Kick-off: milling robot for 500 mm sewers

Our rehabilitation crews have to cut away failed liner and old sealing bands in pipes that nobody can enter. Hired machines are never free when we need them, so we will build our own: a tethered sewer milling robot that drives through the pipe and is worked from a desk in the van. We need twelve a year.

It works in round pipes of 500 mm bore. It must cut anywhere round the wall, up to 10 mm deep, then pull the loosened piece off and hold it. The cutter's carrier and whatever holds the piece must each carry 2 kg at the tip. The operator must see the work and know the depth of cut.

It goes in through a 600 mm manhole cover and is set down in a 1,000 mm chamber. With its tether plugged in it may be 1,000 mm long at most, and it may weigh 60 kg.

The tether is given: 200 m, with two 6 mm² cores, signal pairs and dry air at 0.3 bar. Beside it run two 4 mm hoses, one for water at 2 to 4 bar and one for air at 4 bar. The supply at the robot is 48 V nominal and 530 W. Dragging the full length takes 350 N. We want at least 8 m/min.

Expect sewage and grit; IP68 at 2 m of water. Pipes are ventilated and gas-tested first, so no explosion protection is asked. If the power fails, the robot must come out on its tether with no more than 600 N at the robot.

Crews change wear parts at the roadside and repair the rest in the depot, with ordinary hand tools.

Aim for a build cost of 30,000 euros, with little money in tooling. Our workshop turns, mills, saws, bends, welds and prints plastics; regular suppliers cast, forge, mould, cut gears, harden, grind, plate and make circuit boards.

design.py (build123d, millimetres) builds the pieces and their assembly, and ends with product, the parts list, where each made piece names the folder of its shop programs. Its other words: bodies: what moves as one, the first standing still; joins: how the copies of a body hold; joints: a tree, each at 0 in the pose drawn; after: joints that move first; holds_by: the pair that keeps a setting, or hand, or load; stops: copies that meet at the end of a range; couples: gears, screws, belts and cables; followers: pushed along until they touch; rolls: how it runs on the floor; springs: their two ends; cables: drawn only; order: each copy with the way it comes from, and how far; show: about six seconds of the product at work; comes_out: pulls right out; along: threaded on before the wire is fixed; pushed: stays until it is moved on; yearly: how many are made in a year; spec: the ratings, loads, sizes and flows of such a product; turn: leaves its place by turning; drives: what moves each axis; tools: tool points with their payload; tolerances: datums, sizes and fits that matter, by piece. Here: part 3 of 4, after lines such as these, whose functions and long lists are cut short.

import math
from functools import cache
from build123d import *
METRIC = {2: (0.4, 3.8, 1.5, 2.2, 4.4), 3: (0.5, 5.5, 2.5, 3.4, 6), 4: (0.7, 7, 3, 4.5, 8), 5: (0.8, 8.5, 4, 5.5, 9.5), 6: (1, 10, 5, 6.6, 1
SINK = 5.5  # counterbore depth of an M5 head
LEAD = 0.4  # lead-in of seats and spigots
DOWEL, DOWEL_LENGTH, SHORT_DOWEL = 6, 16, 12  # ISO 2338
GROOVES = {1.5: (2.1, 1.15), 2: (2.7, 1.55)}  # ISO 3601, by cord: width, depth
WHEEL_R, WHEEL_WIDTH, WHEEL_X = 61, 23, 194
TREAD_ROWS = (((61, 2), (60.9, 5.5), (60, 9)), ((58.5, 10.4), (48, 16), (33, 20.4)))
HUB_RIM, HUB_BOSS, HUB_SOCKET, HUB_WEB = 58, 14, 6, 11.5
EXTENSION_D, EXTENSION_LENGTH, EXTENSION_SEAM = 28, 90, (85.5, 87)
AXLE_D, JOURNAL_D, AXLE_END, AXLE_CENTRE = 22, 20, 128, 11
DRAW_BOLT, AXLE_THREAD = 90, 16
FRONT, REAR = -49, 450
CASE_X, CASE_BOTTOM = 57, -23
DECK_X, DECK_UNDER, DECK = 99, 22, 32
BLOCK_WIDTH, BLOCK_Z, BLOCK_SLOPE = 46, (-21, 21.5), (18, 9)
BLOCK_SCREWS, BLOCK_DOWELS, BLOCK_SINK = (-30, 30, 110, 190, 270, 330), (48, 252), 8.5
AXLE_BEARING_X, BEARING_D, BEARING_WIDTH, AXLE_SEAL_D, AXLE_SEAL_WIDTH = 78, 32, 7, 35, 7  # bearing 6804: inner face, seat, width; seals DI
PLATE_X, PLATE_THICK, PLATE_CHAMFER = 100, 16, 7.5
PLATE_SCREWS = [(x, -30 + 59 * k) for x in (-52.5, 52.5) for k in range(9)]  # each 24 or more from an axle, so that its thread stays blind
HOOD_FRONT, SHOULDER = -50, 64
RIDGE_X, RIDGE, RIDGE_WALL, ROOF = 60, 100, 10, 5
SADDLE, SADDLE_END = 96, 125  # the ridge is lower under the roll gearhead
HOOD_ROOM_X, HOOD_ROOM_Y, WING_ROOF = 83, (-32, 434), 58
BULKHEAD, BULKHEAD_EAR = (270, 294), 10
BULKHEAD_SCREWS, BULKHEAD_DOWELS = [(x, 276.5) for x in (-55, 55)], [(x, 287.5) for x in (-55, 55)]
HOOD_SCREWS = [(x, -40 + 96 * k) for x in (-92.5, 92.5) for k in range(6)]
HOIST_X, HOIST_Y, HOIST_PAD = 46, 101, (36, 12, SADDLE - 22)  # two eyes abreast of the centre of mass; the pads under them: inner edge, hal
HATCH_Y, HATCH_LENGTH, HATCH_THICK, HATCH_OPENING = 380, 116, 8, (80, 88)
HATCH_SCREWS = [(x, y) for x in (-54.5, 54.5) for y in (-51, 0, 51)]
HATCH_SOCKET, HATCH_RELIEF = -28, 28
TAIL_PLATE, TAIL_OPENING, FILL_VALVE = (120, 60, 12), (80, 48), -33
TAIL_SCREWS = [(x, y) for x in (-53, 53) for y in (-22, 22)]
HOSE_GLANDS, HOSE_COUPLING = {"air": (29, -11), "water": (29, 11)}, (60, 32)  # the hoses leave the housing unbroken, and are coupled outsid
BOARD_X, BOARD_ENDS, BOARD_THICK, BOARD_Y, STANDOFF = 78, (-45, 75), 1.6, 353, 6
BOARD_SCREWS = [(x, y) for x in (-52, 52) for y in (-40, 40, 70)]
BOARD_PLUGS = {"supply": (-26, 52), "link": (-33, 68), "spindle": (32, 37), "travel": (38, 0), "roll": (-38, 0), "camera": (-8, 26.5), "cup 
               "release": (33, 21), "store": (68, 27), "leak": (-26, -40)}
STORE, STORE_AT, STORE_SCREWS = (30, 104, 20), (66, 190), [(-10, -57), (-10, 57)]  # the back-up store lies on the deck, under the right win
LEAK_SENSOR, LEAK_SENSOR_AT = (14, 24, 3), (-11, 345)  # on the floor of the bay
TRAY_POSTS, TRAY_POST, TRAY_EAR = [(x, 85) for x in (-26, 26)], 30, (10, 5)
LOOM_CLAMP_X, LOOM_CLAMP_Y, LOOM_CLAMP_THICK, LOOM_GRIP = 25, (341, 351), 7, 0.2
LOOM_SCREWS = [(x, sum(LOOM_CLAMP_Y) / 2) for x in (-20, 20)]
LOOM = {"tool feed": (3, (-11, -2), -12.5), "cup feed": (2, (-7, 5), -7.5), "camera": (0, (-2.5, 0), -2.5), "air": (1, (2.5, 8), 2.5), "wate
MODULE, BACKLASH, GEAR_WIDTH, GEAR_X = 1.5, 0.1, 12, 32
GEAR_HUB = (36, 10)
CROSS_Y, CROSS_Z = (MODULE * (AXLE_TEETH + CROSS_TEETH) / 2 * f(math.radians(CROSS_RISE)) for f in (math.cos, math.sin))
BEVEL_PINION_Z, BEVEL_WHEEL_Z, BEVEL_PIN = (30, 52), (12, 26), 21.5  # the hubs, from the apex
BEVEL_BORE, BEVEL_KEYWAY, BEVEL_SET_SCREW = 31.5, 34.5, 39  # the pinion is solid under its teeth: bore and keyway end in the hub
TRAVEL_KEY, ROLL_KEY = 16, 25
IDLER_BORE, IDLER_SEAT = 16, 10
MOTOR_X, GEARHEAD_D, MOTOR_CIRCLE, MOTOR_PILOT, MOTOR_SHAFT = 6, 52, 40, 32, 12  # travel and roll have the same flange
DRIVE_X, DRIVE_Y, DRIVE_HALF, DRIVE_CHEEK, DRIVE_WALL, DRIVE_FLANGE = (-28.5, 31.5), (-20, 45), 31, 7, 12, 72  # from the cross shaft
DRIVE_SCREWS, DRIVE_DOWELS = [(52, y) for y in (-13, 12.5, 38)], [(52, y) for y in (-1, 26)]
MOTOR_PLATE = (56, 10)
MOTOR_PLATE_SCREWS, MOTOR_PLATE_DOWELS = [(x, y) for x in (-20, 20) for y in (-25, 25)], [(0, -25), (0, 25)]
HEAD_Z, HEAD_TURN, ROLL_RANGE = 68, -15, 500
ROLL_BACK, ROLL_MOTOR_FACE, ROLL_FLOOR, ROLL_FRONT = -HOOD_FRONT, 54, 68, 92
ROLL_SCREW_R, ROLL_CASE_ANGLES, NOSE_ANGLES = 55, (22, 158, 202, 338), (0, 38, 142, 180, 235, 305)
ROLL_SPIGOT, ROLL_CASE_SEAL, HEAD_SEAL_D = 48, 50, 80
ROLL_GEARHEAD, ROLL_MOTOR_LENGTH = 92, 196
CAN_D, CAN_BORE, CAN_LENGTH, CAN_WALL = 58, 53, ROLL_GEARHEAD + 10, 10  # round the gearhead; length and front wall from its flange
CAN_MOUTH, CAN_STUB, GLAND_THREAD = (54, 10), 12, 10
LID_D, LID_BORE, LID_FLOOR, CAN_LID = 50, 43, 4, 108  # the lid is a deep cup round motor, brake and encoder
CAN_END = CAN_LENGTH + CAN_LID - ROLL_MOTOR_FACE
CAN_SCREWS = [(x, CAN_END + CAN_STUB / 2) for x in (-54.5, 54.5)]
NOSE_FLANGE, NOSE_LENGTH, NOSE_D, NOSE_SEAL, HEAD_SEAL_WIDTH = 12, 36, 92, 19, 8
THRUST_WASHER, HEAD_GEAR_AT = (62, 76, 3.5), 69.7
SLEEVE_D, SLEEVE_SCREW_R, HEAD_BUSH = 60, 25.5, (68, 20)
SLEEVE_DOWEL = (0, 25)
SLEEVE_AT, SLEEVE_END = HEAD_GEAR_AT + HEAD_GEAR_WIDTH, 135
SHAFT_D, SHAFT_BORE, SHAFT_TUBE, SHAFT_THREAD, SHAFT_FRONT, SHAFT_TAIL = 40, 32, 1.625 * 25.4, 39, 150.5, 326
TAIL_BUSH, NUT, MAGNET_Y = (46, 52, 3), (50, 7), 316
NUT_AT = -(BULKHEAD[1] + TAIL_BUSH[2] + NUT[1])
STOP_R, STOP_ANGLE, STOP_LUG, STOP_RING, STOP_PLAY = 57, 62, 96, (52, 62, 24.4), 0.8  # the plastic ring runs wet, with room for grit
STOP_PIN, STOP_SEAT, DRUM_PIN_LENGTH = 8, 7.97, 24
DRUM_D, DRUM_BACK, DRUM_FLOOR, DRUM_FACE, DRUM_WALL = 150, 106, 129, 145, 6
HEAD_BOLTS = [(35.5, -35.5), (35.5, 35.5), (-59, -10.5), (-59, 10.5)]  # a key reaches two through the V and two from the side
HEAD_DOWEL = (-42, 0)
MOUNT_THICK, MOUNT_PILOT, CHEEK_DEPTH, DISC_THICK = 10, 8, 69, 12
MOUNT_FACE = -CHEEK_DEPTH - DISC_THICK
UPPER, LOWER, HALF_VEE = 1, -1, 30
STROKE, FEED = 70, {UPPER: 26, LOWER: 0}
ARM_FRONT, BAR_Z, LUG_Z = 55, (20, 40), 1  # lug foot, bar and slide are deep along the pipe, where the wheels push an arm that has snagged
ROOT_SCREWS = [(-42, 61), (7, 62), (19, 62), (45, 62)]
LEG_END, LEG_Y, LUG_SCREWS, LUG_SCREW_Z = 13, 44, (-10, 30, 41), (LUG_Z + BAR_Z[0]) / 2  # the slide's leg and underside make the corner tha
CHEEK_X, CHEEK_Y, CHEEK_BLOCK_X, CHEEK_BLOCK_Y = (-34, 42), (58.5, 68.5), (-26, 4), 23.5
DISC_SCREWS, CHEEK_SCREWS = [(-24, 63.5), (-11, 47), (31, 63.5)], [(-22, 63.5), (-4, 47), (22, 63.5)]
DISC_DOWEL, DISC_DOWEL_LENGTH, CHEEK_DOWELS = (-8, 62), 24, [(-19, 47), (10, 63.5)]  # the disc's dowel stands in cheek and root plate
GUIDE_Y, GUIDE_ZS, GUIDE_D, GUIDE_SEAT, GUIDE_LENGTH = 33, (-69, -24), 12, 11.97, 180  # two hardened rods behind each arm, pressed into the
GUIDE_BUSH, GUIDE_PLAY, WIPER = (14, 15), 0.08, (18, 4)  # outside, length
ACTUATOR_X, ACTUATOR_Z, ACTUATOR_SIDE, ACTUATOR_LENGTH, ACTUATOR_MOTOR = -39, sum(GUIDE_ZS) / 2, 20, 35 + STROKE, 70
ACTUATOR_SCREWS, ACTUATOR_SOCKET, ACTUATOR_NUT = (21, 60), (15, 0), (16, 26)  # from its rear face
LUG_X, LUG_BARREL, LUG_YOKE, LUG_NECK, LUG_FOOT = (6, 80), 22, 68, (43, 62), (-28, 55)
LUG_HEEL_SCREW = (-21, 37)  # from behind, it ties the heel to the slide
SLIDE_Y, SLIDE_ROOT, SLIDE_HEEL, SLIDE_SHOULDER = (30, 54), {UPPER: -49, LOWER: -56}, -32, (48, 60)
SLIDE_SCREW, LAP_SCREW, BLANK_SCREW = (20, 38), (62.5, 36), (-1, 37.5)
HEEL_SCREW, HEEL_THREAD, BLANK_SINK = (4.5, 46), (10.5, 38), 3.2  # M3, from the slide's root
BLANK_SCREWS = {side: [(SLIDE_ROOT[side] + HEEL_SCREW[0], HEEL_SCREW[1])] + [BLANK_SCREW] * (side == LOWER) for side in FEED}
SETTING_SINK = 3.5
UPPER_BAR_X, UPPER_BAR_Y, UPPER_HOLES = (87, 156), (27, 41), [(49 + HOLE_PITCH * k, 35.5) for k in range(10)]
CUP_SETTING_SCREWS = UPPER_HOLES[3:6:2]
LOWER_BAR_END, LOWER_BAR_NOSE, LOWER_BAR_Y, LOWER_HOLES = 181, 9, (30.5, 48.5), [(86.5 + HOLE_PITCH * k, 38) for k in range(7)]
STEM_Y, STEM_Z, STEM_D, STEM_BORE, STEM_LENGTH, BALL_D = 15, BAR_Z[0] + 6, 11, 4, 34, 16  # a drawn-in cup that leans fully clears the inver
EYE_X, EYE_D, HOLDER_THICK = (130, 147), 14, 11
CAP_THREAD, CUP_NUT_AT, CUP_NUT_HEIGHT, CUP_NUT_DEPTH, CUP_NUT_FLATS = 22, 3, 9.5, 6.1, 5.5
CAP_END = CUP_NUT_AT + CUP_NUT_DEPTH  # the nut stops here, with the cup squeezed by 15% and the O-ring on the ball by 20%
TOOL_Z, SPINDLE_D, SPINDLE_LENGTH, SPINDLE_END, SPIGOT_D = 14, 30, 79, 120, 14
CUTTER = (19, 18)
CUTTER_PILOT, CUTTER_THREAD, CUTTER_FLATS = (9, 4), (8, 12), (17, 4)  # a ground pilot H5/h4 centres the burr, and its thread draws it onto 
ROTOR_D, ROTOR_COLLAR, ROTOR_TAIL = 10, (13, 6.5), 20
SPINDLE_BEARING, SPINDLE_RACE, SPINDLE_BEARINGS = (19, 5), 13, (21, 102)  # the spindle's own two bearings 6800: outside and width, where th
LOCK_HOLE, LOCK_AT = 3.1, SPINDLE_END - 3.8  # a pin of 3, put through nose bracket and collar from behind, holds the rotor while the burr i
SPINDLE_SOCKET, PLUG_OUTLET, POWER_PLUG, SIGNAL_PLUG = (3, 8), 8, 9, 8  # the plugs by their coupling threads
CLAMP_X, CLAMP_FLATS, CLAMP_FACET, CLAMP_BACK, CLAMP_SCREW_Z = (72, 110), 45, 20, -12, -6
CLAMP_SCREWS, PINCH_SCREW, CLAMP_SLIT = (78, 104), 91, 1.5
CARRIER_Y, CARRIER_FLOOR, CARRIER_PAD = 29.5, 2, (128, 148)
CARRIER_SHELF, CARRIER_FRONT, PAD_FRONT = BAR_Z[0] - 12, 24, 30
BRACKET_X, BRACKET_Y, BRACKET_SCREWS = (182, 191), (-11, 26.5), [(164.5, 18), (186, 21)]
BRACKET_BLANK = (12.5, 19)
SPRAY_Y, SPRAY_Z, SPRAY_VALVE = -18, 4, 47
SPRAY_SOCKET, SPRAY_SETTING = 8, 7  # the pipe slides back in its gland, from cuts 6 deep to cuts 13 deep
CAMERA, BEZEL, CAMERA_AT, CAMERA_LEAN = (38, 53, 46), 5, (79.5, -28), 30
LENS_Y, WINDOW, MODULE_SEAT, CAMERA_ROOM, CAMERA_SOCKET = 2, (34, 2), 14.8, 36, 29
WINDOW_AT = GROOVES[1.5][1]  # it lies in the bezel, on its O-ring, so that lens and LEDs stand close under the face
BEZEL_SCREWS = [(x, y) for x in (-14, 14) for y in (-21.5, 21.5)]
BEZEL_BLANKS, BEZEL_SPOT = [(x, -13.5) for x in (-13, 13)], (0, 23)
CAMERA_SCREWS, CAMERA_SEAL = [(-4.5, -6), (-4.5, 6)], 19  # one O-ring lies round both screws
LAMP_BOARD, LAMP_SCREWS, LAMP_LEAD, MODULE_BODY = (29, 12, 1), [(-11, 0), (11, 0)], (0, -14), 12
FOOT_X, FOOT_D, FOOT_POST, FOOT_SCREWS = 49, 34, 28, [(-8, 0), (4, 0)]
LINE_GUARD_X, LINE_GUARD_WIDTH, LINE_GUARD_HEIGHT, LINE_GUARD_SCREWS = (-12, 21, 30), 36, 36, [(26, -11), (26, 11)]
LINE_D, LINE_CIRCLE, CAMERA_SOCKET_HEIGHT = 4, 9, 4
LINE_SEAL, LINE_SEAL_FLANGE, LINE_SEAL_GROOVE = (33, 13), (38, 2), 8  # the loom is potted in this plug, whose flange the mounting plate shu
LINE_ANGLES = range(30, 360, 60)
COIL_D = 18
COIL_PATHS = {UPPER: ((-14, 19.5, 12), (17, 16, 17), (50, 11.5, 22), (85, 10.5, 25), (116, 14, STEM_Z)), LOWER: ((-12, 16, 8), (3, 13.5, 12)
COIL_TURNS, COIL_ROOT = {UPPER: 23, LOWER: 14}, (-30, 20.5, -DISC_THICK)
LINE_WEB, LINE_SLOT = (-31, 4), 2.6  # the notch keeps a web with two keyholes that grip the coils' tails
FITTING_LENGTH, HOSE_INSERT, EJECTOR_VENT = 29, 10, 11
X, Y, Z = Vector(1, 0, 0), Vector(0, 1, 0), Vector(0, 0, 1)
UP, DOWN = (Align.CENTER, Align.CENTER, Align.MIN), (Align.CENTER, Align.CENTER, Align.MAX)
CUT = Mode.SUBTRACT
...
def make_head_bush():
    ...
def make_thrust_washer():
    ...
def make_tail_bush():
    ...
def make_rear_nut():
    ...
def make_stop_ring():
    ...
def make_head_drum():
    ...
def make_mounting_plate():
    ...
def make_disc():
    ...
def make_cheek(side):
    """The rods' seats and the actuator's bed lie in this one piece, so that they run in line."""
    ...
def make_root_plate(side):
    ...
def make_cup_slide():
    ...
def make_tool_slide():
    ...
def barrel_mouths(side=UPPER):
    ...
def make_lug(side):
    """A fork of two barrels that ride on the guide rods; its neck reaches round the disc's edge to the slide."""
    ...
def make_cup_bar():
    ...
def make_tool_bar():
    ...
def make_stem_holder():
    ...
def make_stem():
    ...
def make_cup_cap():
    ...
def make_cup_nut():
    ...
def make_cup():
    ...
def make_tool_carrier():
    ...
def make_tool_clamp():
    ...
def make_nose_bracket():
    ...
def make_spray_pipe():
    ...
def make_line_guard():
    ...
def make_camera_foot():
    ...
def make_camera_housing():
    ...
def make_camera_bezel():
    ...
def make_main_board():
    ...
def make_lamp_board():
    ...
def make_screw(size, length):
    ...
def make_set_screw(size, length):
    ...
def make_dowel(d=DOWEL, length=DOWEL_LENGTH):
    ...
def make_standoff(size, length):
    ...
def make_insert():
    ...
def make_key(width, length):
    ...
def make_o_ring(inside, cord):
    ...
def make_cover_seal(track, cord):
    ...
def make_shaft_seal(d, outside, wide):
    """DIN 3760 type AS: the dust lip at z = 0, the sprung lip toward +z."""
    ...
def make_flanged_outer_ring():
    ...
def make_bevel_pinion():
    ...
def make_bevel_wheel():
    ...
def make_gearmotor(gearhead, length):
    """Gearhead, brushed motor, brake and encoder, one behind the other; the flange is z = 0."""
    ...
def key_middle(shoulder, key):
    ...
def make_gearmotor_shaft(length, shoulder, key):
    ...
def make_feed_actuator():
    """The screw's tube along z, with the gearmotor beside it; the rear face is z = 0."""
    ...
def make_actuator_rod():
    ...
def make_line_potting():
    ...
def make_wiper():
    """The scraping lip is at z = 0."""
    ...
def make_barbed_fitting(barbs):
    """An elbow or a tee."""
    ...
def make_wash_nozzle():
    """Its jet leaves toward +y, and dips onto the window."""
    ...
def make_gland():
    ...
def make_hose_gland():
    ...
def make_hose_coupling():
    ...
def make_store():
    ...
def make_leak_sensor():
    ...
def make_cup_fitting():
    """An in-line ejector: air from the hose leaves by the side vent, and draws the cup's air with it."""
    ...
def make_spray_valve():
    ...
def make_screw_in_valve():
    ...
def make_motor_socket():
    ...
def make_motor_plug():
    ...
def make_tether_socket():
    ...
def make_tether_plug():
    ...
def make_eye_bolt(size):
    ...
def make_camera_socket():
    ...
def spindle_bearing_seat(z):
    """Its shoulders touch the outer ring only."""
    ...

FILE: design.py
def make_spindle_motor():
    with BuildPart() as motor:
        turned((0, 0), (SPINDLE_D / 2 - 1, 0), (SPINDLE_D / 2 - 0.01, 1), (SPINDLE_D / 2 - 0.01, SPINDLE_LENGTH - 1.5), (SPINDLE_D / 2 - 1.5, SPINDLE_LENGTH), (ROTOR_D / 2 + 0.05, SPINDLE_LENGTH), (ROTOR_D / 2 + 0.05, ROTOR_TAIL), (0, ROTOR_TAIL))
        spindle_bearing_seat(SPINDLE_BEARINGS[0])
        with Locations(SPINDLE_SOCKET):
            Cylinder(POWER_PLUG / 2, 5, align=DOWN)
    return motor.part


def make_angled_plug(size):
    """Its key and its cable point along +x."""
    r = size / 2
    with BuildPart() as plug:
        turned((0, 5), (r, 5), (r, 0), (r + 1, 0), (r + 1, 12), (r, 13), (0, 13))
        with Locations(*seats([(0, 0, PLUG_OUTLET)], X)):
            Cylinder(2.9, PLUG_OUTLET, align=UP)
    return plug.part


def make_spindle_nose():
    start, plate, end = SPINDLE_LENGTH, BRACKET_X[0] - CLAMP_X[0], SPINDLE_END - ROTOR_COLLAR[1] - 0.2
    with BuildPart() as nose:
        turned((0, start), (12, start), (12, start + 6), (10.5, start + 8), (10.5, plate - 1), (SPIGOT_D / 2, plate - 1), (SPIGOT_D / 2, end), (0, end))
        hexagon(22, (plate - 15, plate - 1))
        Hole(ROTOR_D / 2 + 0.05, SPINDLE_END)
        spindle_bearing_seat(SPINDLE_BEARINGS[1])
    return nose.part


def make_spindle_rotor():
    shaft, collar, pilot, stub = (d / 2 for d in (ROTOR_D, ROTOR_COLLAR[0], CUTTER_PILOT[0] - 0.01, CUTTER_THREAD[0]))
    back, face, neck, tip = (SPINDLE_END + z for z in (-ROTOR_COLLAR[1], 0, CUTTER_PILOT[1], CUTTER_THREAD[1]))
    with BuildPart() as rotor:
        turned((0, ROTOR_TAIL + 0.1), (shaft, ROTOR_TAIL + 0.1), (shaft, back), (collar, back), (collar, face), (pilot, face), (pilot, neck - LEAD), (pilot - LEAD, neck), (stub, neck), (stub, tip), (0, tip))
        drill(seats([(0, collar, LOCK_AT)], Y), LOCK_HOLE, 2 * collar)  # right through, for balance
    return rotor.part


def make_cutter():
    r, long, pilot, thread, (flats, high) = CUTTER[0] / 2, CUTTER[1], CUTTER_PILOT[0] / 2, CUTTER_THREAD[0] / 2, CUTTER_FLATS
    step, floor = CUTTER_PILOT[1] + 1, CUTTER_THREAD[1] + 2
    with BuildPart() as cutter:
        turned((pilot + LEAD, 0), (r - 0.5, 0), (r, 0.5), (r, long - 1.5), (r - 1.5, long), (0, long), (0, floor), (thread, floor), (thread, step), (pilot, step), (pilot, LEAD))
        for xs in ((-r, -flats / 2), (flats / 2, r)):
            slab(xs, either(r), (0, high), mode=CUT)
    return cutter.part


def make_camera_module():
    with BuildPart() as module:
        turned((0, 0), (14.95, 0), (14.95, MODULE_BODY), (5.5, MODULE_BODY), (5.5, MODULE_BODY + 2), (3.3, MODULE_BODY + 2), (0, MODULE_BODY + 2.8))
        drill(on_top(LAMP_SCREWS, MODULE_BODY), 2, 6)
        drill(beneath([LAMP_LEAD], 0), 3, MODULE_BODY)
    return module.part


def make_window():
    with BuildPart() as window:
        Cylinder(WINDOW[0] / 2, WINDOW[1], align=DOWN)
    return window.part


def coil_end(side):
    """Where a coiled line meets the cup's fitting or the spindle's plug."""
    return (FEED[UPPER] + EYE_X[0] - FITTING_LENGTH, STEM_Y, STEM_Z) if side == UPPER else (CLAMP_X[0] - PLUG_OUTLET, SPINDLE_SOCKET[0] - PLUG_OUTLET, TOOL_Z + SPINDLE_SOCKET[1])


def arcs_through(stations):
    """A smooth line of arcs, two from each (point, direction) to the next."""
    arcs = []
    for (p, t), (q, u) in zip(stations, stations[1:]):
        t, u, chord = t.normalized(), u.normalized(), q - p
        spread, along = 2 * (1 - t.dot(u)), chord.dot(t + u)
        leg = (math.sqrt(along**2 + spread * chord.dot(chord)) - along) / spread
        middle = (p + t * leg + q - u * leg) / 2
        arcs += [Edge.make_tangent_arc(p, t, middle), Edge.make_tangent_arc(middle, q - u * leg - middle, q)]
    return arcs


def make_coil(side):
    path, halves, r = Edge.make_spline([Vector(p) for p in handed(COIL_PATHS[side], side)]), 2 * COIL_TURNS[side], (COIL_D - LINE_D) / 2
    root = Vector(handed([COIL_ROOT], side)[0])
    stations = [(root + Z * LINE_WEB[1], Z)]
    for k in range(halves + 1):
        ahead, way = path % (k / halves), side * (-1) ** k
        across = Z.cross(ahead).normalized()
        stations.append((path @ (k / halves) + across * way * r, ahead.cross(across) * (-1) ** k * r * math.pi + ahead * path.length / halves))
    end = Vector(coil_end(side))
    stations.append((end, X if side == UPPER else Y))
    in_fitting = [Edge.make_line(end, end + X * HOSE_INSERT)] if side == UPPER else []
    with BuildPart() as coil:
        with BuildSketch(Plane(root)):
            Circle(LINE_D / 2)
        sweep(path=Wire([Edge.make_line(root, stations[0][0]), *arcs_through(stations), *in_fitting]))
    return coil.part


def sunk(places, depth):
    return [place * Pos(0, 0, -depth) for place in places]


def within(frames, places, depth=0):
    """The places, each sunk by depth, in one frame or in each of several."""
    return [frame * place for frame in (frames if isinstance(frames, list) else [frames]) for place in sunk(places, depth)]


def on_arms(frames, points, z, facing=on_top):
    return [frames[side] * place for side in FEED for place in facing(handed(points, side), z)]


def back_to_back(frames):
    """Two lip seals: the inner one faces the housing's air, the outer one the sewage, with grease between them."""
    return [frame * turn for turn in (FLIP, Location()) for frame in frames]


def lying(cord):
    """How far the middle of an O-ring lies inside its groove."""
    return GROOVES[cord][1] / 2


if __name__ == "__main__":
    side_block, axle, extension, hub, tyre = make_side_block(), make_axle(), make_extension(), make_wheel_hub(), make_tyre()
    axle_gear, idler, idler_pin, rear_nut = make_axle_gear(), make_idler(), make_idler_pin(), make_rear_nut()
    inner_6804, outer_6804, axle_seal = make_ring(JOURNAL_D, 23.8, BEARING_WIDTH, 0.3), make_ring(24, BEARING_D, BEARING_WIDTH, 0.3), make_shaft_seal(JOURNAL_D, AXLE_SEAL_D, AXLE_SEAL_WIDTH)
    actuator, actuator_rod, wiper, signal_plug = make_feed_actuator(), make_actuator_rod(), make_wiper(), make_angled_plug(SIGNAL_PLUG)
    mouths = [SLIDE[side] * seat for side in FEED for seat in barrel_mouths(side)]
    gear_seats = [AXLE_ENDS[k] * Pos(0, 0, GEAR_X + GEAR_WIDTH) * FLIP for k in (0, 1, 2)]
    cross_seats = [Pos(0, 0, DRIVE_X[0] + DRIVE_CHEEK) * FLIP, Pos(0, 0, DRIVE_X[1] - DRIVE_CHEEK)]
    motor_shaft = BEVEL_PINION * Pos(0, 0, DRIVE_Y[1] + MOTOR_PLATE[1]) * FLIP
    travel_reach, travel_shoulder = (DRIVE_Y[1] + MOTOR_PLATE[1] - z for z in (BEVEL_BORE + 0.5, BEVEL_PINION_Z[1]))
    roll_reach, roll_shoulder = (z - ROLL_MOTOR_FACE for z in (ROLL_FRONT + 4, ROLL_FLOOR + 0.3))
    camera = FACE * LENS
    assembly = Compound(children=[
        CAR * make_case(),  # Case-1
        CAR * Pos(0, 0, CASE_BOTTOM) * make_bottom_plate(),  # Bottom plate-1
        CAR * Pos(0, 0, CASE_BOTTOM - lying(2)) * make_cover_seal(bottom_track, 2),  # Bottom O-ring-1
        *[p * make_screw(4, 20) for p in within(CAR, beneath(PLATE_SCREWS, CASE_BOTTOM - PLATE_THICK), SINK)],  # Bottom screw
        *[p * side_block for p in BLOCKS],  # Side block
        *[p * make_screw(5, 45) for p in within(BLOCKS, on_top([(y, 0) for y in BLOCK_SCREWS], BLOCK_WIDTH), BLOCK_SINK)],  # Side block screw
        *[p * make_dowel() for p in within(BLOCKS, on_top([(y, 0) for y in BLOCK_DOWELS], -DOWEL_LENGTH / 2))],  # Side block dowel
        *[p * Pos(0, 0, CASE_X + lying(1.5)) * make_o_ring(35, 1.5) for p in AXLE_ENDS],  # Side block O-ring
        *[p * axle for p in AXLES],  # Axle
        *[p * key_seat(AXLE_D, 6, GEAR_X + 1) * make_key(6, 20) for p in AXLE_ENDS[:3]],  # Axle key
        *[p * axle_gear for p in gear_seats],  # Axle gear
        *[p * make_set_screw(5, 6) for p in within(gear_seats, seats([(-AXLE_D / 2 - 6, 0, GEAR_WIDTH + GEAR_HUB[1] / 2)], -X))],  # Gear set screw
        *[p * Pos(0, 0, AXLE_BEARING_X - 0.2) * inner_6804 for p in AXLE_ENDS],  # Axle bearing inner
        *[p * Pos(0, 0, AXLE_BEARING_X - 0.2) * outer_6804 for p in AXLE_ENDS],  # Axle bearing outer
        *[p * axle_seal for p in back_to_back([end * Pos(0, 0, CASE_X + BLOCK_WIDTH - AXLE_SEAL_WIDTH - 1) for end in AXLE_ENDS])],  # Axle seal
        *[p * Pos(0, 0, WHEEL_X - EXTENSION_LENGTH) * extension for p in AXLE_ENDS],  # Extension
        *[p * Pos(0, 0, WHEEL_X) * hub for p in AXLE_ENDS],  # Wheel hub
        *[p * Pos(0, 0, WHEEL_X) * tyre for p in AXLE_ENDS],  # Tyre
        *[p * Pos(0, 0, WHEEL_X + HUB_WEB) * make_screw(10, DRAW_BOLT) for p in AXLE_ENDS],  # Draw bolt

        *[p * idler for p in IDLER_SEATS],  # Idler
        *[p * make_ring(12, IDLER_BORE, GEAR_WIDTH) for p in IDLER_SEATS],  # Idler bush
        *[p * idler_pin for p in IDLER_SEATS],  # Idler pin
        *[p * Pos(0, 0, -1) * make_ring(12.2, 18, 1, 0.1) for p in IDLER_SEATS],  # Idler shim
        DRIVE * make_drive_block(),  # Drive block-1
        *[p * make_screw(5, 25) for p in within(DRIVE, on_top(DRIVE_SCREWS, DRIVE_HALF))],  # Drive block screw
        *[p * make_dowel() for p in within(DRIVE, on_top(DRIVE_DOWELS, DECK - CROSS_Z - DOWEL_LENGTH / 2))],  # Drive block dowel
        *[p * make_flanged_outer_ring() for p in within(CROSS, cross_seats)],  # Cross bearing outer
        *[p * make_ring(15, 19.2, 7, 0.3) for p in within(CROSS, cross_seats, 1.5)],  # Cross bearing inner
        CROSS * make_cross_shaft(),  # Cross shaft-1
        APEX * ACROSS * FLIP * make_bevel_wheel(),  # Bevel wheel-1
        APEX * ACROSS * Pos(0, 0, -BEVEL_WHEEL_Z[0]) * make_bevel_spacer(),  # Bevel spacer-1
        APEX * Pos(-BEVEL_PIN, 0, -12) * make_dowel(5, 24),  # Bevel pin-1
        BEVEL_PINION * make_bevel_pinion(),  # Bevel pinion-1
        BEVEL_PINION * seats([(-12, 0, BEVEL_SET_SCREW)], -X)[0] * make_set_screw(5, 6),  # Gear set screw-4
        MOTOR * make_motor_plate(),  # Motor plate-1
        *[p * make_screw(5, 20) for p in within(MOTOR, beneath(MOTOR_PLATE_SCREWS, 0))],  # Motor plate screw
        *[p * make_dowel() for p in within(MOTOR, on_top(MOTOR_PLATE_DOWELS, MOTOR_PLATE[1] - DOWEL_LENGTH / 2))],  # Motor plate dowel
        MOTOR * make_gearmotor(78, 183),  # Travel gearmotor-1
        motor_shaft * make_gearmotor_shaft(travel_reach, travel_shoulder, TRAVEL_KEY),  # Travel gearmotor shaft-1
        motor_shaft * key_seat(MOTOR_SHAFT, 4, key_middle(travel_shoulder, TRAVEL_KEY)) * make_key(4, TRAVEL_KEY),  # Motor key-1
        *[p * make_screw(5, 12) for p in within(MOTOR, on_top(polar(MOTOR_CIRCLE / 2, DIAGONALS), MOTOR_PLATE[1]), SINK)],  # Travel motor screw
        MAIN_BOARD * make_main_board(),  # Main board-1
        *[p * make_standoff(3, STANDOFF) for p in within(MAIN_BOARD, on_top(BOARD_SCREWS, -STANDOFF))],  # Standoff
        *[p * make_screw(3, 5) for p in within(MAIN_BOARD, on_top(BOARD_SCREWS, BOARD_THICK))],  # Board screw
        CAR * Pos(*STORE_AT, DECK) * make_store(),  # Back-up store-1
        *[p * make_screw(3, 8) for p in within(CAR * Pos(*STORE_AT, DECK), on_top(STORE_SCREWS, 3))],  # Store screw
        CAR * Pos(*LEAK_SENSOR_AT, CASE_BOTTOM) * make_leak_sensor(),  # Leak sensor-1
        CAR * Pos(*LEAK_SENSOR_AT, CASE_BOTTOM + LEAK_SENSOR[2]) * make_screw(3, 8),  # Leak sensor screw-1
        CAR * make_hood(),  # Hood-1
        CAR * Pos(0, 0, DECK - lying(2)) * make_cover_seal(deck_track, 2),  # Hood O-ring-1
        *[p * make_screw(5, 35) for p in within(CAR, on_top(HOOD_SCREWS, SHOULDER), SINK)],  # Hood screw
        CAR * make_bulkhead(),  # Bulkhead-1
        *[p * make_screw(5, 20) for p in within(CAR, beneath(BULKHEAD_SCREWS, WING_ROOF - BULKHEAD_EAR))],  # Bulkhead screw
        *[p * make_dowel() for p in within(CAR, on_top(BULKHEAD_DOWELS, WING_ROOF - DOWEL_LENGTH / 2))],  # Bulkhead dowel
        *[p * make_standoff(4, TRAY_POST) for p in within(CAR, tray_seats())],  # Tray standoff
        CAR * make_drip_tray(),  # Drip tray-1
        *[p * make_screw(4, 12) for p in within(CAR, tray_seats(TRAY_POST + TRAY_EAR[1]))],  # Tray screw
        *[p * make_insert() for p in within(CAR, on_top(LOOM_SCREWS, HEAD_Z))],  # Tray insert
        CAR * make_loom_clamp(),  # Loom clamp-1
        *[p * make_screw(3, 12) for p in within(CAR, on_top(LOOM_SCREWS, HEAD_Z + LOOM_CLAMP_THICK))],  # Loom clamp screw
        HATCH * make_hatch(),  # Hatch-1
        HATCH * Pos(0, 0, lying(2)) * make_cover_seal(hatch_track, 2),  # Hatch O-ring-1
        *[p * make_screw(5, 16) for p in within(HATCH, on_top(HATCH_SCREWS, HATCH_THICK))],  # Hatch screw
        HATCH * Pos(0, HATCH_SOCKET, HATCH_THICK) * make_motor_socket(),  # Hatch socket-1
        HATCH * Pos(0, HATCH_SOCKET, HATCH_THICK) * make_motor_plug(),  # Hatch plug-1
        HATCH * Pos(0, HATCH_RELIEF, HATCH_THICK) * make_screw_in_valve(),  # Relief valve-1
        TAIL * make_tail_plate(),  # Tail plate-1
        TAIL * Pos(0, 0, lying(2)) * make_cover_seal(tail_track, 2),  # Tail O-ring-1
        *[p * make_screw(5, 20) for p in within(TAIL, on_top(TAIL_SCREWS, TAIL_PLATE[2]))],  # Tail screw
        TAIL * Pos(0, 0, TAIL_PLATE[2]) * make_tether_socket(),  # Tether socket-1
        TAIL * Pos(0, 0, TAIL_PLATE[2]) * make_tether_plug(),  # Tether plug-1
        TAIL * Pos(FILL_VALVE, 0, TAIL_PLATE[2]) * make_screw_in_valve(),  # Fill valve-1
        *[p * make_hose_gland() for p in within(TAIL, on_top(HOSE_GLANDS.values(), TAIL_PLATE[2]))],  # Hose gland
        *[p * make_hose_coupling() for p in within(TAIL, on_top(HOSE_GLANDS.values(), HOSE_COUPLING[0]))],  # Hose coupling
        CAR * Pos(0, REAR, 0) * Rot(-90, 0, 0) * make_eye_bolt(10),  # Lifting eye-1
        *[CAR * Pos(x, HOIST_Y, SADDLE) * Rot(0, 0, 90) * make_eye_bolt(8) for x in either(HOIST_X)],  # Hoisting eye
        ROLL * Pos(0, 0, ROLL_BACK) * make_roll_case(),  # Roll case-1
        ROLL * Pos(0, 0, ROLL_BACK + lying(1.5)) * make_o_ring(ROLL_CASE_SEAL, 1.5),  # Roll case O-ring-1
        *[p * make_screw(6, 45) for p in within(ROLL, on_top(polar(ROLL_SCREW_R, ROLL_CASE_ANGLES), ROLL_FRONT), 7)],  # Roll case screw
        ROLL_MOTOR * make_gearmotor(ROLL_GEARHEAD, ROLL_MOTOR_LENGTH),  # Roll gearmotor-1
        PINION * Pos(0, 0, ROLL_MOTOR_FACE) * make_gearmotor_shaft(roll_reach, roll_shoulder, ROLL_KEY),  # Roll gearmotor shaft-1
        PINION * key_seat(MOTOR_SHAFT, 4, ROLL_MOTOR_FACE + key_middle(roll_shoulder, ROLL_KEY)) * make_key(4, ROLL_KEY),  # Roll motor key-1
        *[p * make_screw(5, 12) for p in within(ROLL_MOTOR, on_top(polar(MOTOR_CIRCLE / 2, DIAGONALS), CAN_WALL), SINK)],  # Roll motor screw
        PINION * Pos(0, 0, ROLL_FLOOR + 0.5) * make_roll_pinion(),  # Roll pinion-1
        PINION * Pos(0, 0, ROLL_FRONT) * inner_6804,  # Pinion bearing inner-1
        PINION * Pos(0, 0, ROLL_FRONT) * outer_6804,  # Pinion bearing outer-1
        CAN * make_motor_can(),  # Motor can-1
        CAN * Pos(0, 0, GROOVES[1.5][0] / 2 - 3) * make_o_ring(55.5, 1.5),  # Can O-ring-1
        *[p * make_dowel(length=SHORT_DOWEL) for p in within(ROLL_MOTOR, on_top(polar(MOTOR_CIRCLE / 2, SIDES), ROLL_FLOOR - ROLL_MOTOR_FACE - SHORT_DOWEL))],  # Can dowel
        CAN * Pos(0, 0, CAN_LENGTH) * make_can_lid(),  # Can lid-1
        CAN * Pos(0, 0, CAN_LENGTH - 6 + GROOVES[1.5][0] / 2) * make_o_ring(51.5, 1.5),  # Lid O-ring-1
        CAN * Pos(0, 0, CAN_LENGTH + CAN_LID + CAN_STUB) * make_gland(),  # Cable gland-1
        CAR * Pos(0, CAN_END + CAN_STUB, RIDGE) * FORWARD * make_can_bracket(),  # Can bracket-1
        *[p * make_screw(5, 20) for p in within(CAR, on_top(CAN_SCREWS, RIDGE + 12))],  # Can bracket screw
        ROLL * Pos(0, 0, ROLL_FLOOR - 2) * make_thrust_washer(),  # Thrust washer-1
        ROLL * Pos(0, 0, ROLL_FRONT) * make_nose(),  # Nose-1
        ROLL * Pos(0, 0, ROLL_FRONT - lying(1.5)) * make_cover_seal(nose_track, 1.5),  # Nose O-ring-1
        *[p * make_screw(5, 16) for p in within(ROLL, on_top(polar(ROLL_SCREW_R, NOSE_ANGLES), ROLL_FRONT + NOSE_FLANGE), SINK)],  # Nose screw
        ROLL * Pos(0, 0, ROLL_FRONT + NOSE_SEAL - HEAD_BUSH[1]) * make_head_bush(),  # Head bush-1
        *[p * make_shaft_seal(SLEEVE_D, HEAD_SEAL_D, HEAD_SEAL_WIDTH) for p in back_to_back([ROLL * Pos(0, 0, ROLL_FRONT + NOSE_SEAL + HEAD_SEAL_WIDTH)])],  # Head seal
        ROLL * Pos(0, 0, -BULKHEAD[1]) * make_tail_bush(),  # Tail bush-1
        HEAD * make_hollow_shaft(),  # Hollow shaft-1
        HEAD * Pos(0, 0, HEAD_GEAR_AT) * make_head_gear(),  # Head gear-1
        HEAD * Pos(0, 0, SLEEVE_AT) * make_sleeve(),  # Sleeve-1
        *[HEAD * Pos(*SLEEVE_DOWEL, z - SHORT_DOWEL / 2) * make_dowel(length=SHORT_DOWEL) for z in (SLEEVE_AT, SLEEVE_END)],  # Sleeve dowel
        *[p * make_screw(5, 20) for p in within(HEAD, beneath(polar(SLEEVE_SCREW_R, SIXTHS), HEAD_GEAR_AT), SINK)],  # Head gear screw
        *[ROLL * Pos(0, 0, NUT_AT - k * NUT[1]) * rear_nut for k in (0, 1)],  # Rear nut
        HEAD * Pos(0, 0, -MAGNET_Y - 4) * make_ring(36, 48, 8),  # Encoder magnet-1
        ROLL * Pos(0, 0, ROLL_FRONT + NOSE_FLANGE + 0.3) * Rot(0, 0, STOP_ANGLE + 90) * make_stop_ring(),  # Stop ring-1
        ROLL * Rot(0, 0, STOP_ANGLE) * Pos(STOP_R, 0, ROLL_FRONT + NOSE_FLANGE - DOWEL_LENGTH / 2) * make_dowel(STOP_PIN),  # Stop pin-1
        ROLL * Rot(0, 0, STOP_ANGLE) * Pos(STOP_R, 0, DRUM_FACE - DRUM_PIN_LENGTH) * make_dowel(STOP_PIN, DRUM_PIN_LENGTH),  # Drum stop pin-1
        HEAD * Pos(0, 0, DRUM_BACK) * make_head_drum(),  # Head drum-1
        *[p * make_screw(5, 12) for p in within(HEAD, on_top(polar(SLEEVE_SCREW_R, SIXTHS), DRUM_FACE), SINK)],  # Drum screw
        HEAD * Pos(*HEAD_DOWEL, DRUM_FACE - DOWEL_LENGTH / 2) * make_dowel(),  # Head dowel-1
        HEAD * Pos(0, 0, SHAFT_FRONT) * make_line_seal(),  # Line seal-1
        HEAD * Pos(0, 0, SHAFT_FRONT - LINE_SEAL[1]) * make_line_potting(),  # Line potting-1
        HEAD * Pos(0, 0, SHAFT_FRONT - LINE_SEAL_GROOVE + GROOVES[1.5][0] / 2) * make_o_ring(30.5, 1.5),  # Line O-ring-1
        HEAD * Pos(0, 0, DRUM_FACE) * make_mounting_plate(),  # Mounting plate-1
        *[p * make_ring(8.4, 16, 1.6, 0.1) for p in within(FACE, on_top(HEAD_BOLTS, MOUNT_FACE))],  # Head washer
        *[p * make_screw(8, 25) for p in within(FACE, on_top(HEAD_BOLTS, MOUNT_FACE + 1.6))],  # Head bolt
        FACE * Pos(0, 0, MOUNT_FACE) * make_line_guard(),  # Line guard-1
        FACE * Pos(FOOT_X, 0, MOUNT_FACE) * make_camera_foot(),  # Camera foot-1
        *[p * make_screw(5, 16) for p in within(HEAD, beneath(both_arms(CHEEK_SCREWS) + LINE_GUARD_SCREWS, DRUM_FACE), SINK)],  # Mounting screw
        *[p * make_dowel() for p in on_arms(ARM, CHEEK_DOWELS, MOUNT_FACE - DOWEL_LENGTH / 2)],  # Cheek dowel
        *[p * make_screw(5, 12) for p in within(HEAD * Pos(FOOT_X, 0, 0), beneath(FOOT_SCREWS, DRUM_FACE), SINK)],  # Camera foot screw
        camera * make_camera_housing(),  # Camera housing-1
        camera * Pos(CAMERA_SCREWS[0][0], 0, BEZEL - CAMERA[2] + lying(1.5)) * make_o_ring(CAMERA_SEAL, 1.5),  # Camera O-ring-1
        *[p * make_screw(4, 12) for p in within(camera, on_top(CAMERA_SCREWS, -CAMERA_ROOM))],  # Camera screw
        CAMERA_MODULE * make_camera_module(),  # Camera module-1
        CAMERA_MODULE * Pos(0, 0, MODULE_BODY) * make_lamp_board(),  # Lamp board-1
        *[p * make_screw(2, 6) for p in within(CAMERA_MODULE, on_top(LAMP_SCREWS, MODULE_BODY + LAMP_BOARD[2]))],  # Lamp board screw
        camera * Pos(0, LENS_Y, lying(1.5)) * make_o_ring(31, 1.5),  # Window O-ring-1
        camera * Pos(0, LENS_Y, WINDOW_AT - 1) * make_o_ring(7, 2.5),  # Lens O-ring-1
        camera * Pos(0, LENS_Y, WINDOW_AT + WINDOW[1]) * make_window(),  # Window-1
        camera * make_camera_bezel(),  # Camera bezel-1
        *[p * make_screw(3, 8) for p in within(camera, on_top(BEZEL_SCREWS, BEZEL), 3.2)],  # Bezel screw
        *[p * make_screw(2, 4) for p in within(camera, on_top(BEZEL_BLANKS, BEZEL))],  # Bezel blanking screw
        WASH_NOZZLE * make_wash_nozzle(),  # Wash nozzle-1
        WASH_TEE * make_barbed_fitting(2),  # Wash tee-1
        CAMERA_PORT * make_camera_socket(),  # Camera socket-1
        CAMERA_PLUG * signal_plug,  # Camera plug-1
        FACE * make_disc(),  # Disc-1
        *[p * make_screw(5, 16) for p in on_arms(ARM, DISC_SCREWS, -SINK)],  # Disc screw
        *[p * make_dowel(length=DISC_DOWEL_LENGTH) for p in on_arms(ARM, [DISC_DOWEL], -(DISC_THICK + DISC_DOWEL_LENGTH) / 2)],  # Disc dowel
        ARM[UPPER] * make_cheek(UPPER),  # Upper cheek-1
        ARM[LOWER] * make_cheek(LOWER),  # Lower cheek-1
        *[ARM[side] * Pos(CHEEK_BLOCK_X[0], side * GUIDE_Y, z) * ACROSS * make_dowel(GUIDE_D, GUIDE_LENGTH) for side in FEED for z in GUIDE_ZS],  # Guide rod
        *[p * make_ring(GUIDE_D + GUIDE_PLAY, GUIDE_BUSH[0] + 0.04, GUIDE_BUSH[1], 0.3) for p in sunk(mouths, WIPER[1] + GUIDE_BUSH[1])],  # Guide bush
        *[p * wiper for p in mouths],  # Rod wiper
        *[p * actuator for p in ACTUATORS.values()],  # Feed actuator
        *[p * Pos(0, 0, FEED[side]) * actuator_rod for side, p in ACTUATORS.items()],  # Actuator rod
        *[p * make_screw(4, 16) for p in within(list(ACTUATORS.values()), seats([(CHEEK_Y[1] - GUIDE_Y, 0, z) for z in ACTUATOR_SCREWS], X))],  # Actuator screw
        *[p * signal_plug for p in ACTUATOR_PLUGS.values()],  # Actuator plug
        SPRAY_ELBOW * make_barbed_fitting(1),  # Spray elbow-1
        ARM[UPPER] * make_root_plate(UPPER),  # Upper root plate-1
        ARM[LOWER] * make_root_plate(LOWER),  # Lower root plate-1
        *[p * make_screw(5, 60) for p in on_arms(ARM, ROOT_SCREWS, ARM_FRONT - SINK)],  # Root screw
        SLIDE[UPPER] * make_cup_slide(),  # Cup slide-1
        SLIDE[LOWER] * make_tool_slide(),  # Tool slide-1
        SLIDE[UPPER] * make_lug(UPPER),  # Upper lug-1
        SLIDE[LOWER] * make_lug(LOWER),  # Lower lug-1
        *[p * make_screw(5, 45) for p in on_arms(SLIDE, [SLIDE_SCREW], ARM_FRONT - SINK)],  # Slide screw
        *[p * make_screw(5, 16) for side in FEED for p in within(SLIDE[side], seats([(x, side * SLIDE_Y[1], LUG_SCREW_Z) for x in LUG_SCREWS], Y * side), SINK)],  # Lug screw
        *[p * make_screw(5, 25) for p in on_arms(SLIDE, [LUG_HEEL_SCREW], LUG_Z + SINK, beneath)],  # Lug heel screw
        *[p * Pos(LUG_X[1], side * GUIDE_Y, ACTUATOR_Z) * ACROSS * make_screw(6, 20) for side, p in SLIDE.items()],  # Rod screw
        SLIDE[LOWER] * beneath(handed([LAP_SCREW], LOWER), BAR_Z[0])[0] * make_screw(5, 30),  # Lap screw-1
        *[p * make_screw(3, 5) for side in FEED for p in within(SLIDE[side], on_top(handed(BLANK_SCREWS[side], side), ARM_FRONT), BLANK_SINK)],  # Blanking screw
        SLIDE[UPPER] * make_cup_bar(),  # Cup bar-1
        *[p * make_screw(5, 20) for p in within(SLIDE[UPPER], on_top(CUP_SETTING_SCREWS, ARM_FRONT), SETTING_SINK)],  # Cup setting screw
        SLIDE[UPPER] * make_stem_holder(),  # Stem holder-1
        *[p * make_screw(5, 20) for p in within(SLIDE[UPPER], beneath(UPPER_HOLES[-2:], BAR_Z[0] - HOLDER_THICK))],  # Holder screw
        STEM * make_stem(),  # Stem-1
        STEM * Pos(0, 0, EYE_X[0] - EYE_X[1]) * FLIP * make_cup_fitting(),  # Hose fitting-1
        CUP * make_cup_cap(),  # Cup cap-1
        CUP * make_cup(),  # Cup-1
        CUP * Pos(0, 0, CAP_END - 1.6) * make_o_ring(8, 4),  # Ball O-ring-1
        CUP * Pos(0, 0, CUP_NUT_AT) * make_cup_nut(),  # Cup nut-1
        ARM[UPPER] * make_coil(UPPER),  # Coiled hose-1
        SLIDE[LOWER] * make_tool_bar(),  # Tool bar-1
        SLIDE[LOWER] * make_tool_carrier(),  # Tool carrier-1
        *[p * make_screw(5, 25) for p in within(SLIDE[LOWER], on_top(handed(LOWER_HOLES[:4:3], LOWER), BAR_Z[1] - 3))],  # Tool setting screw
        SLIDE[LOWER] * make_tool_clamp(),  # Tool clamp-1
        *[p * make_screw(5, 16) for p in within(SLIDE[LOWER], seats([(x, -CARRIER_Y, CLAMP_SCREW_Z) for x in CLAMP_SCREWS], -Y))],  # Carrier screw
        SLIDE[LOWER] * seats([(PINCH_SCREW, CLAMP_FLATS / 2 - 9, CLAMP_SCREW_Z)], Y)[0] * make_screw(5, 25),  # Pinch screw-1
        SLIDE[LOWER] * make_nose_bracket(),  # Nose bracket-1
        SLIDE[LOWER] * on_top(handed(BRACKET_SCREWS, LOWER), CARRIER_FRONT)[0] * make_screw(5, 35),  # Bracket front screw-1
        SLIDE[LOWER] * beneath(handed(BRACKET_SCREWS, LOWER), CLAMP_BACK)[1] * make_screw(5, 25),  # Bracket rear screw-1
        SLIDE[LOWER] * Pos(BRACKET_X[1], -BRACKET_BLANK[0], BRACKET_BLANK[1]) * ACROSS * make_screw(2, 4),  # Bracket blanking screw-1
        SPINDLE * make_spindle_motor(),  # Spindle motor-1
        SPINDLE * make_spindle_nose(),  # Spindle nose-1
        SPINDLE * Pos(*SPINDLE_SOCKET) * Rot(0, 180, 0) * make_angled_plug(POWER_PLUG),  # Spindle plug-1
        SPINDLE * make_spindle_rotor(),  # Spindle rotor-1
        *[SPINDLE * Pos(0, 0, z) * make_ring(ROTOR_D, SPINDLE_RACE - 0.1, SPINDLE_BEARING[1], 0.3) for z in SPINDLE_BEARINGS],  # Spindle bearing inner
        *[SPINDLE * Pos(0, 0, z) * make_ring(SPINDLE_RACE + 0.1, *SPINDLE_BEARING, 0.3) for z in SPINDLE_BEARINGS],  # Spindle bearing outer
        SPINDLE * Pos(0, 0, SPINDLE_END) * make_cutter(),  # Diamond burr-1
        SPRAY * make_spray_valve(),  # Spray valve-1
        SPRAY * Pos(0, 0, SPRAY_VALVE - SPRAY_SOCKET) * make_spray_pipe(),  # Spray pipe-1
        ARM[LOWER] * make_coil(LOWER),  # Coiled cable-1
    ])


def each(name, count, first=1):
    return [f"{name}-{k}" for k in range(first, first + count)]


def one(*names):
    return [f"{name}-1" for name in names]


def many(counts):
    return [copy for name, count in counts.items() for copy in each(name, count)]


def point(frame, x=0, y=0, z=0):
    return [round(v, 4) for v in (frame * Pos(x, y, z)).position]


def way(frame, x=0, y=0, z=1):
    return [round(v, 6) for v in ((frame * Pos(x, y, z)).position - frame.position).normalized()]


def thread(male, d, pitch, start, end):
    return {"male": male, "d": d, "pitch": pitch, "from": list(start), "to": list(end)}


def tapped(size, points, z, depth):
    return [thread(False, size, METRIC[size][0], (x, y, z), (x, y, z - depth)) for x, y in points]


def stud(d, pitch, length):
    return [thread(True, d, pitch, (0, 0, 0), (0, 0, -length))]


def made(material, finish, *names, **more):
    return {name: {"folder": name.lower().replace(" ", "_"), "material": material, "finish": finish, **more} for name in names}


def bought(what, material, finish, grams, threads=(), **more):
    return {"bought": what, "material": material, "finish": finish, "grams": grams, **({"threads": threads} if threads else {}), **more}


def put(copies, direction=None, travel=60, **more):
    return {"put": [copies] if isinstance(copies, str) else copies, **({"from": list(direction), "travel": travel} if direction else {}), **more}


def moves(frame, *steps):
    return [[round(v, 4) for v in (frame * Pos(*step)).position - frame.position] for step in steps]


def hinge(name, on, body, frame, **more):
    return {"name": name, "type": "hinge", "on": on, "moves": body, "at": point(frame), "axis": way(frame), **more}


def via(body, frame, place, direction):
    return [body, point(frame, *place), way(frame, *direction)]


def inside(place, direction):
    return via("carriage", CAR, place, direction)


def plug(name, dx=0):
    x, y = BOARD_PLUGS[name]
    return via("carriage", MAIN_BOARD, (x + dx, y, BOARD_THICK + 0.5), -Z)


def shaft_run(name):
    """From the head, through the line seal and the hollow shaft, in which it twists, and through the loom clamp, which ends the twist."""
    hole, (u, v), groove = LOOM[name]
    x, y = polar(LINE_CIRCLE, LINE_ANGLES)[hole]
    return [*[via("head", HEAD, (x, y, z), -Z) for z in (SHAFT_FRONT + 5, SHAFT_FRONT - LINE_SEAL[1] - 5)], inside((u, BULKHEAD[0], HEAD_Z + v), Y), *[inside((groove, y, HEAD_Z), Y) for y in LOOM_CLAMP_Y]]


def hose_run(name):
    """On from the clamp, over the gutter, through its gland and its coupling into the tether."""
    x, y = HOSE_GLANDS[name]
    return [*shaft_run(name), *[via("carriage", TAIL, (x, y, z), Z) for z in (-4, sum(HOSE_COUPLING) + 4)], via("carriage", TAIL, (7, 12 + y / 4, 200), (-0.2, 0.3, 1))]

def line(finish, *through, d=LINE_D):
    return {"d": d, "finish": finish, "through": list(through)}


ALUMINIUM, STAINLESS, GEAR_STEEL = "aluminium 6061-T6", "stainless steel 303", "case-hardening steel 16MnCr5"
BRIGHT, GREY = "#e9e9ea anodised aluminium", "#9096a0 anodised aluminium"
TRAVEL_MOTOR = "planetary gear motor 52 mm, 53:1, brushed 48 V 150 W, 125 rpm, 6.6 N m, with encoder and spring-applied 12 V brake 0.4 N m"
ROLL_DRIVE = "planetary gear motor 52 mm, 400:1, brushed 48 V 50 W, 10 rpm, 30 N m (45 N m peak), with encoder and spring-applied 12 V brake 0.1 N m"
SPINDLE_UNIT = "sealed brushless spindle motor 30 mm with built-in controller, Hall sensors, M9 power socket, and M8 nose with pilot and locking hole, 48 V 190 W, 30000 rpm, 0.06 N m"
FEED_UNIT = "sealed electric linear actuator IP68, 12 V 0.8 A, self-locking lead screw, stroke 70, 200 N, 10 mm/s, with potentiometer, limit switches, rod wiper and M8 socket"
FLANGED_BEARING = "flanged ball bearing F6902-2RS 15 x 28 x 7"
SCREWS = {  # stainless A4-80, set with thread lock
    "M2x4": ["Bracket blanking screw", "Bezel blanking screw"], "M2x6": ["Lamp board screw"], "M3x5": ["Board screw", "Blanking screw"], "M3x8": ["Bezel screw", "Store screw", "Leak sensor screw"], "M3x12": ["Loom clamp screw"],
    "M4x12": ["Camera screw", "Tray screw"], "M4x16": ["Actuator screw"], "M4x20": ["Bottom screw"], "M5x12": ["Travel motor screw", "Roll motor screw", "Camera foot screw", "Drum screw"],
    "M5x16": ["Hatch screw", "Nose screw", "Mounting screw", "Disc screw", "Lug screw", "Carrier screw"],
    "M5x20": ["Holder screw", "Cup setting screw", "Bulkhead screw", "Motor plate screw", "Tail screw", "Can bracket screw", "Head gear screw"],
    "M5x25": ["Drive block screw", "Lug heel screw", "Tool setting screw", "Pinch screw", "Bracket rear screw"], "M5x30": ["Lap screw"], "M5x35": ["Hood screw", "Bracket front screw"],
    "M5x45": ["Side block screw", "Slide screw"], "M5x60": ["Root screw"], "M6x20": ["Rod screw"], "M6x45": ["Roll case screw"], "M8x25": ["Head bolt"], f"M10x{DRAW_BOLT}": ["Draw bolt"],
}
PINS = {
    f"{DOWEL}x{DOWEL_LENGTH}": ["Side block dowel", "Bulkhead dowel", "Drive block dowel", "Motor plate dowel", "Head dowel", "Cheek dowel"], f"{DOWEL}x{SHORT_DOWEL}": ["Sleeve dowel", "Can dowel"],
    f"{DOWEL}x{DISC_DOWEL_LENGTH}": ["Disc dowel"], f"{STOP_PIN}x{DOWEL_LENGTH}": ["Stop pin"], f"{STOP_PIN}x{DRUM_PIN_LENGTH}": ["Drum stop pin"],
}
LEFT, RIGHT, AHEAD, BEHIND, ABOVE, BELOW = (-1, 0, 0), (1, 0, 0), (0, -1, 0), (0, 1, 0), (0, 0, 1), (0, 0, -1)
OUT = {side: way(ARM[side], 1, 0, 0) for side in FEED}
IN = {side: way(ARM[side], -1, 0, 0) for side in FEED}
FROM_VEE = {side: way(ARM[side], 0, -side, 0) for side in FEED}
SOCKET_Y = REAR + TAIL_PLATE[2] - 14
BURR_TIP = point(SPINDLE, z=SPINDLE_END + CUTTER[1])
TRAVEL_PEAK = 26  # N m
THRUST = round(1000 * TRAVEL_PEAK / TREAD_ROWS[1][0][0])  # N, on the shoulders of the tyres

product = {
    "name": "Sewer rehabilitation milling robot",
    "yearly": 12,
    "pieces": {
        **made(ALUMINIUM, GREY, "Case", "Hood", "Hatch", "Tail plate", "Tool clamp", "Tool carrier", "Disc", "Stem holder"),
        **made(ALUMINIUM, "#5e5c5a anodised aluminium", "Camera housing"),
        **made(ALUMINIUM, "#c2cad8 anodised aluminium", "Tool bar"),
        **made(ALUMINIUM, BRIGHT, "Bottom plate", "Bulkhead", "Drive block", "Motor plate", "Roll case", "Nose", "Motor can", "Can lid", "Can bracket", "Head drum", "Mounting plate", "Line guard", "Camera foot", "Camera bezel",
               "Upper cheek", "Lower cheek", "Upper root plate", "Lower root plate", "Cup slide", "Tool slide", "Cup bar", "Nose bracket"),
        **made(ALUMINIUM, "#3a3a3c anodised aluminium", "Upper lug", "Lower lug"),
        **made("brass C360", "#d9c08c brass", "Side block"),
        **made(STAINLESS, "stainless steel", "Extension", "Wheel hub", "Bevel spacer", "Idler pin", "Line seal", "Stem"),
        **made("stainless steel 316", "hard chrome", "Axle", "Sleeve"),
        **made("stainless steel 304", "stainless steel", "Spray pipe"),
        **made("stainless steel 304", "stainless steel", "Hollow shaft", threads=[thread(True, SHAFT_THREAD, 1.5, (0, 0, 4 - MAGNET_Y), (0, 0, -BULKHEAD[1] - 3))]),
        **made(STAINLESS, "stainless steel", "Rear nut", threads=[thread(False, SHAFT_THREAD, 1.5, (0, 0, 0), (0, 0, NUT[1]))]),
        **made(ALUMINIUM, BRIGHT, "Cup cap", threads=[thread(True, CAP_THREAD, 1, (0, 0, 0.5), (0, 0, CAP_END))]),
        **made(STAINLESS, "stainless steel", "Cup nut", threads=[thread(False, CAP_THREAD, 1, (0, 0, 0), (0, 0, CUP_NUT_DEPTH - 2))]),
        **made(GEAR_STEEL, "blackened steel", "Axle gear", "Idler", "Cross shaft", "Roll pinion", "Head gear"),
        **made("phosphor bronze", "bronze", "Head bush", "Tail bush", "Thrust washer"),
        **made("acetal (POM)", "black plastic", "Stop ring"),
        **made("PA12", "black plastic", "Drip tray", "Loom clamp"),
        **made("rubber NBR", "#cc2431 rubber", "Tyre"),
        **made("rubber NBR", "#e04a1e rubber", "Cup"),
        **made("FR4", "green", "Main board"),
        **made("FR4", "white", "Lamp board"),
        **{name: {"bought": f"ISO4762 {size}", "material": "stainless steel 316", "finish": "stainless steel"} for size, names in SCREWS.items() for name in names},
        **{name: {"bought": f"ISO2338 {size}", "material": "stainless steel 316", "finish": "stainless steel"} for size, names in PINS.items() for name in names},
        "Bevel pin": {"bought": "ISO2338 5x24"},
        "Gear set screw": {"bought": "ISO4026 M5x6"},
        "Head washer": {"bought": "ISO7089 M8", "material": "stainless steel 316", "finish": "stainless steel"},
        **{name: {"bought": "BEARING 6804"} for name in ("Axle bearing inner", "Axle bearing outer", "Pinion bearing inner", "Pinion bearing outer")},
        # The lens O-ring presses the camera module on its seat, and keeps the lamp's light out of the lens
        **{f"{name} O-ring": {"bought": f"ORING {size}", "material": "rubber NBR"} for name, size in (("Side block", "35x1.5"), ("Roll case", "50x1.5"), ("Can", "55.5x1.5"), ("Lid", "51.5x1.5"), ("Line", "30.5x1.5"), ("Camera", "19x1.5"), ("Window", "31x1.5"), ("Lens", "7x2.5"), ("Ball", "8x4"))},
        **{f"{name} O-ring": bought(f"O-ring NBR 70, {size}", "rubber NBR", "black rubber", grams) for name, size, grams in (("Bottom", "350 x 2", 4), ("Hood", "405 x 2", 5), ("Hatch", "110 x 2", 1.4), ("Tail", "74 x 2", 1), ("Nose", "110 x 1.5", 0.8))},
        "Axle seal": bought("rotary shaft seal 20 x 35 x 7, type AS, nbr", "rubber", "black rubber", 10),
        "Head seal": bought("rotary shaft seal 60 x 80 x 8, type AS, nbr", "rubber", "black rubber", 35),
        "Axle key": bought("parallel key DIN6885 A 6 x 6 x 20, steel C45", "steel C45", "bright steel", 5.3),
        "Motor key": bought("parallel key DIN6885 A 4 x 4 x 16, steel C45", "steel C45", "bright steel", 1.9),
        "Roll motor key": bought("parallel key DIN6885 A 4 x 4 x 25, steel C45", "steel C45", "bright steel", 3),
        "Idler bush": bought("sintered bronze bush 12 x 16 x 12", "sintered bronze SINT-A50, oil-soaked", "bronze", 7),
        "Idler shim": bought("shim ring DIN 988 12 x 18 x 1", "spring steel", "steel", 1.1),
        "Cross bearing outer": bought(FLANGED_BEARING, "bearing steel", "steel", 13),
        "Cross bearing inner": bought(FLANGED_BEARING, "bearing steel", "steel", 6),
        "Bevel pinion": bought("hardened bevel gear, module 2, 15 teeth, of a matched 2:1 pair, long hub with blind bore 12 and keyway", "hardened steel", "blackened steel", 91, [thread(False, 5, 0.8, (-12, 0, BEVEL_SET_SCREW), (-6, 0, BEVEL_SET_SCREW))]),
        "Bevel wheel": bought("hardened bevel gear, module 2, 30 teeth, of a matched 2:1 pair, bore 15", "hardened steel", "blackened steel", 120),
        "Travel gearmotor": bought(TRAVEL_MOTOR, "steel", "steel", 1450, tapped(5, polar(MOTOR_CIRCLE / 2, DIAGONALS), 0, 10)),
        "Travel gearmotor shaft": bought(TRAVEL_MOTOR, "steel", "steel", 47),
        "Roll gearmotor": bought(ROLL_DRIVE, "steel", "steel", 1460, tapped(5, polar(MOTOR_CIRCLE / 2, DIAGONALS), 0, 10)),
        "Roll gearmotor shaft": bought(ROLL_DRIVE, "steel", "steel", 47),
        "Encoder magnet": bought("absolute encoder ring magnet 48 x 36 x 8, bonded NdFeB, magnetised across", "magnet", "dark grey", 38),
        "Standoff": bought("male-female hexagon standoff M3 x 6 + 6, 5.5 across flats, brass", "brass", "brass", 1.41, [thread(True, 3, 0.5, (0, 0, -0.75), (0, 0, -6))] + tapped(3, [(0, 0)], STANDOFF, 4.5)),
        "Tray standoff": bought("male-female hexagon standoff M4 x 30 + 8, 7 across flats, brass", "brass", "brass", 10.5, [thread(True, 4, 0.7, (0, 0, -1.05), (0, 0, -8))] + tapped(4, [(0, 0)], TRAY_POST, 10)),
        "Tray insert": {"bought": "INSERT M3x6"},
        "Back-up store": bought("potted supercapacitor back-up module 12 V 5 F, with 0.3 A charger, balancing, 2 A output limit and ready signal", "epoxy", "blue plastic", 95),
        "Leak sensor": bought("potted water leak sensor with two electrodes and lead, 3.3 V", "epoxy", "black plastic", 2),
        "Hose gland": bought("brass cable gland M8 x 1.25 with O-ring, 3 to 5 mm, IP68", "brass", "nickel-plated", 9, stud(8, 1.25, 8)),
        "Hose coupling": bought("push-in hose connector for 4 mm tube, straight, 16 bar", "stainless steel 316", "stainless steel", 10),
        "Hatch socket": bought("circular connector M12 A, 8 pins, panel socket IP68, 60 V, 2 A", "brass", "nickel-plated", 22, stud(16, 1.5, 10) + [thread(True, 12, 1, (0, 0, 4), (0, 0, 13))]),
        "Hatch plug": bought("circular cable plug M12 A, 8 pins, angled, moulded on, IP68, 60 V, 2 A", "TPU and brass", "black plastic", 20, [thread(False, 12, 1, (0, 0, 4), (0, 0, 13))]),
        "Tether socket": bought("hybrid bulkhead connector M32, keyed, IP68: 2 x 16 A, 7 signal contacts of 2 A, 1 gas port", "stainless steel 316", "stainless steel", 150, stud(32, 1.5, 14) + [thread(True, 30, 1.5, (0, 0, 6), (0, 0, 24))]),
        "Tether plug": bought("hybrid cable plug M32 with bend relief, IP68: 2 x 16 A, 7 signal contacts of 2 A, 1 gas port", "stainless steel 316", "stainless steel", 260, [thread(False, 30, 1.5, (0, 0, 6), (0, 0, 24))]),
        "Fill valve": bought("gas filling valve M10 x 1 with cap and O-ring", "stainless steel 316", "stainless steel", 18, stud(10, 1, 12)),
        "Relief valve": bought("pressure relief valve M10 x 1 with O-ring, 0.5 bar", "stainless steel 316", "stainless steel", 18, stud(10, 1, 12)),
        "Lifting eye": bought("eye bolt DIN580 M10, 230 kg, stainless A2", "stainless steel 304", "stainless steel", 93, stud(10, 1.5, 17)),
        "Hoisting eye": bought("eye bolt DIN580 M8, 140 kg, stainless A2", "stainless steel 304", "stainless steel", 50, stud(8, 1.25, 13)),
        "Camera socket": bought("circular connector M8, 6 pins, keyed, panel socket IP68, 30 V, 1.5 A", "brass", "nickel-plated", 12, stud(12, 1.5, 6) + [thread(True, SIGNAL_PLUG, 1, (0, 0, CAMERA_SOCKET_HEIGHT), (0, 0, CAMERA_SOCKET_HEIGHT + 5))]),
        "Camera plug": bought("circular cable plug M8, 6 pins, keyed, angled, moulded on, IP68, 30 V, 1.5 A", "TPU and brass", "nickel-plated", 5, [thread(False, SIGNAL_PLUG, 1, (0, 0, 0), (0, 0, 5))]),
        "Cable gland": bought("brass cable gland M12 x 1.5, cable 3 to 6.5 mm, IP68", "brass", "nickel-plated", 15, stud(12, 1.5, 6)),
        "Line potting": bought("two-part polyurethane potting resin, Shore A 80", "polyurethane rubber", "black rubber", 5),
        "Camera module": bought("colour camera module 30 mm with wide-angle lens and balanced video output, 12 V 1 W", "aluminium", "black", 22, tapped(2, LAMP_SCREWS, MODULE_BODY, 6)),
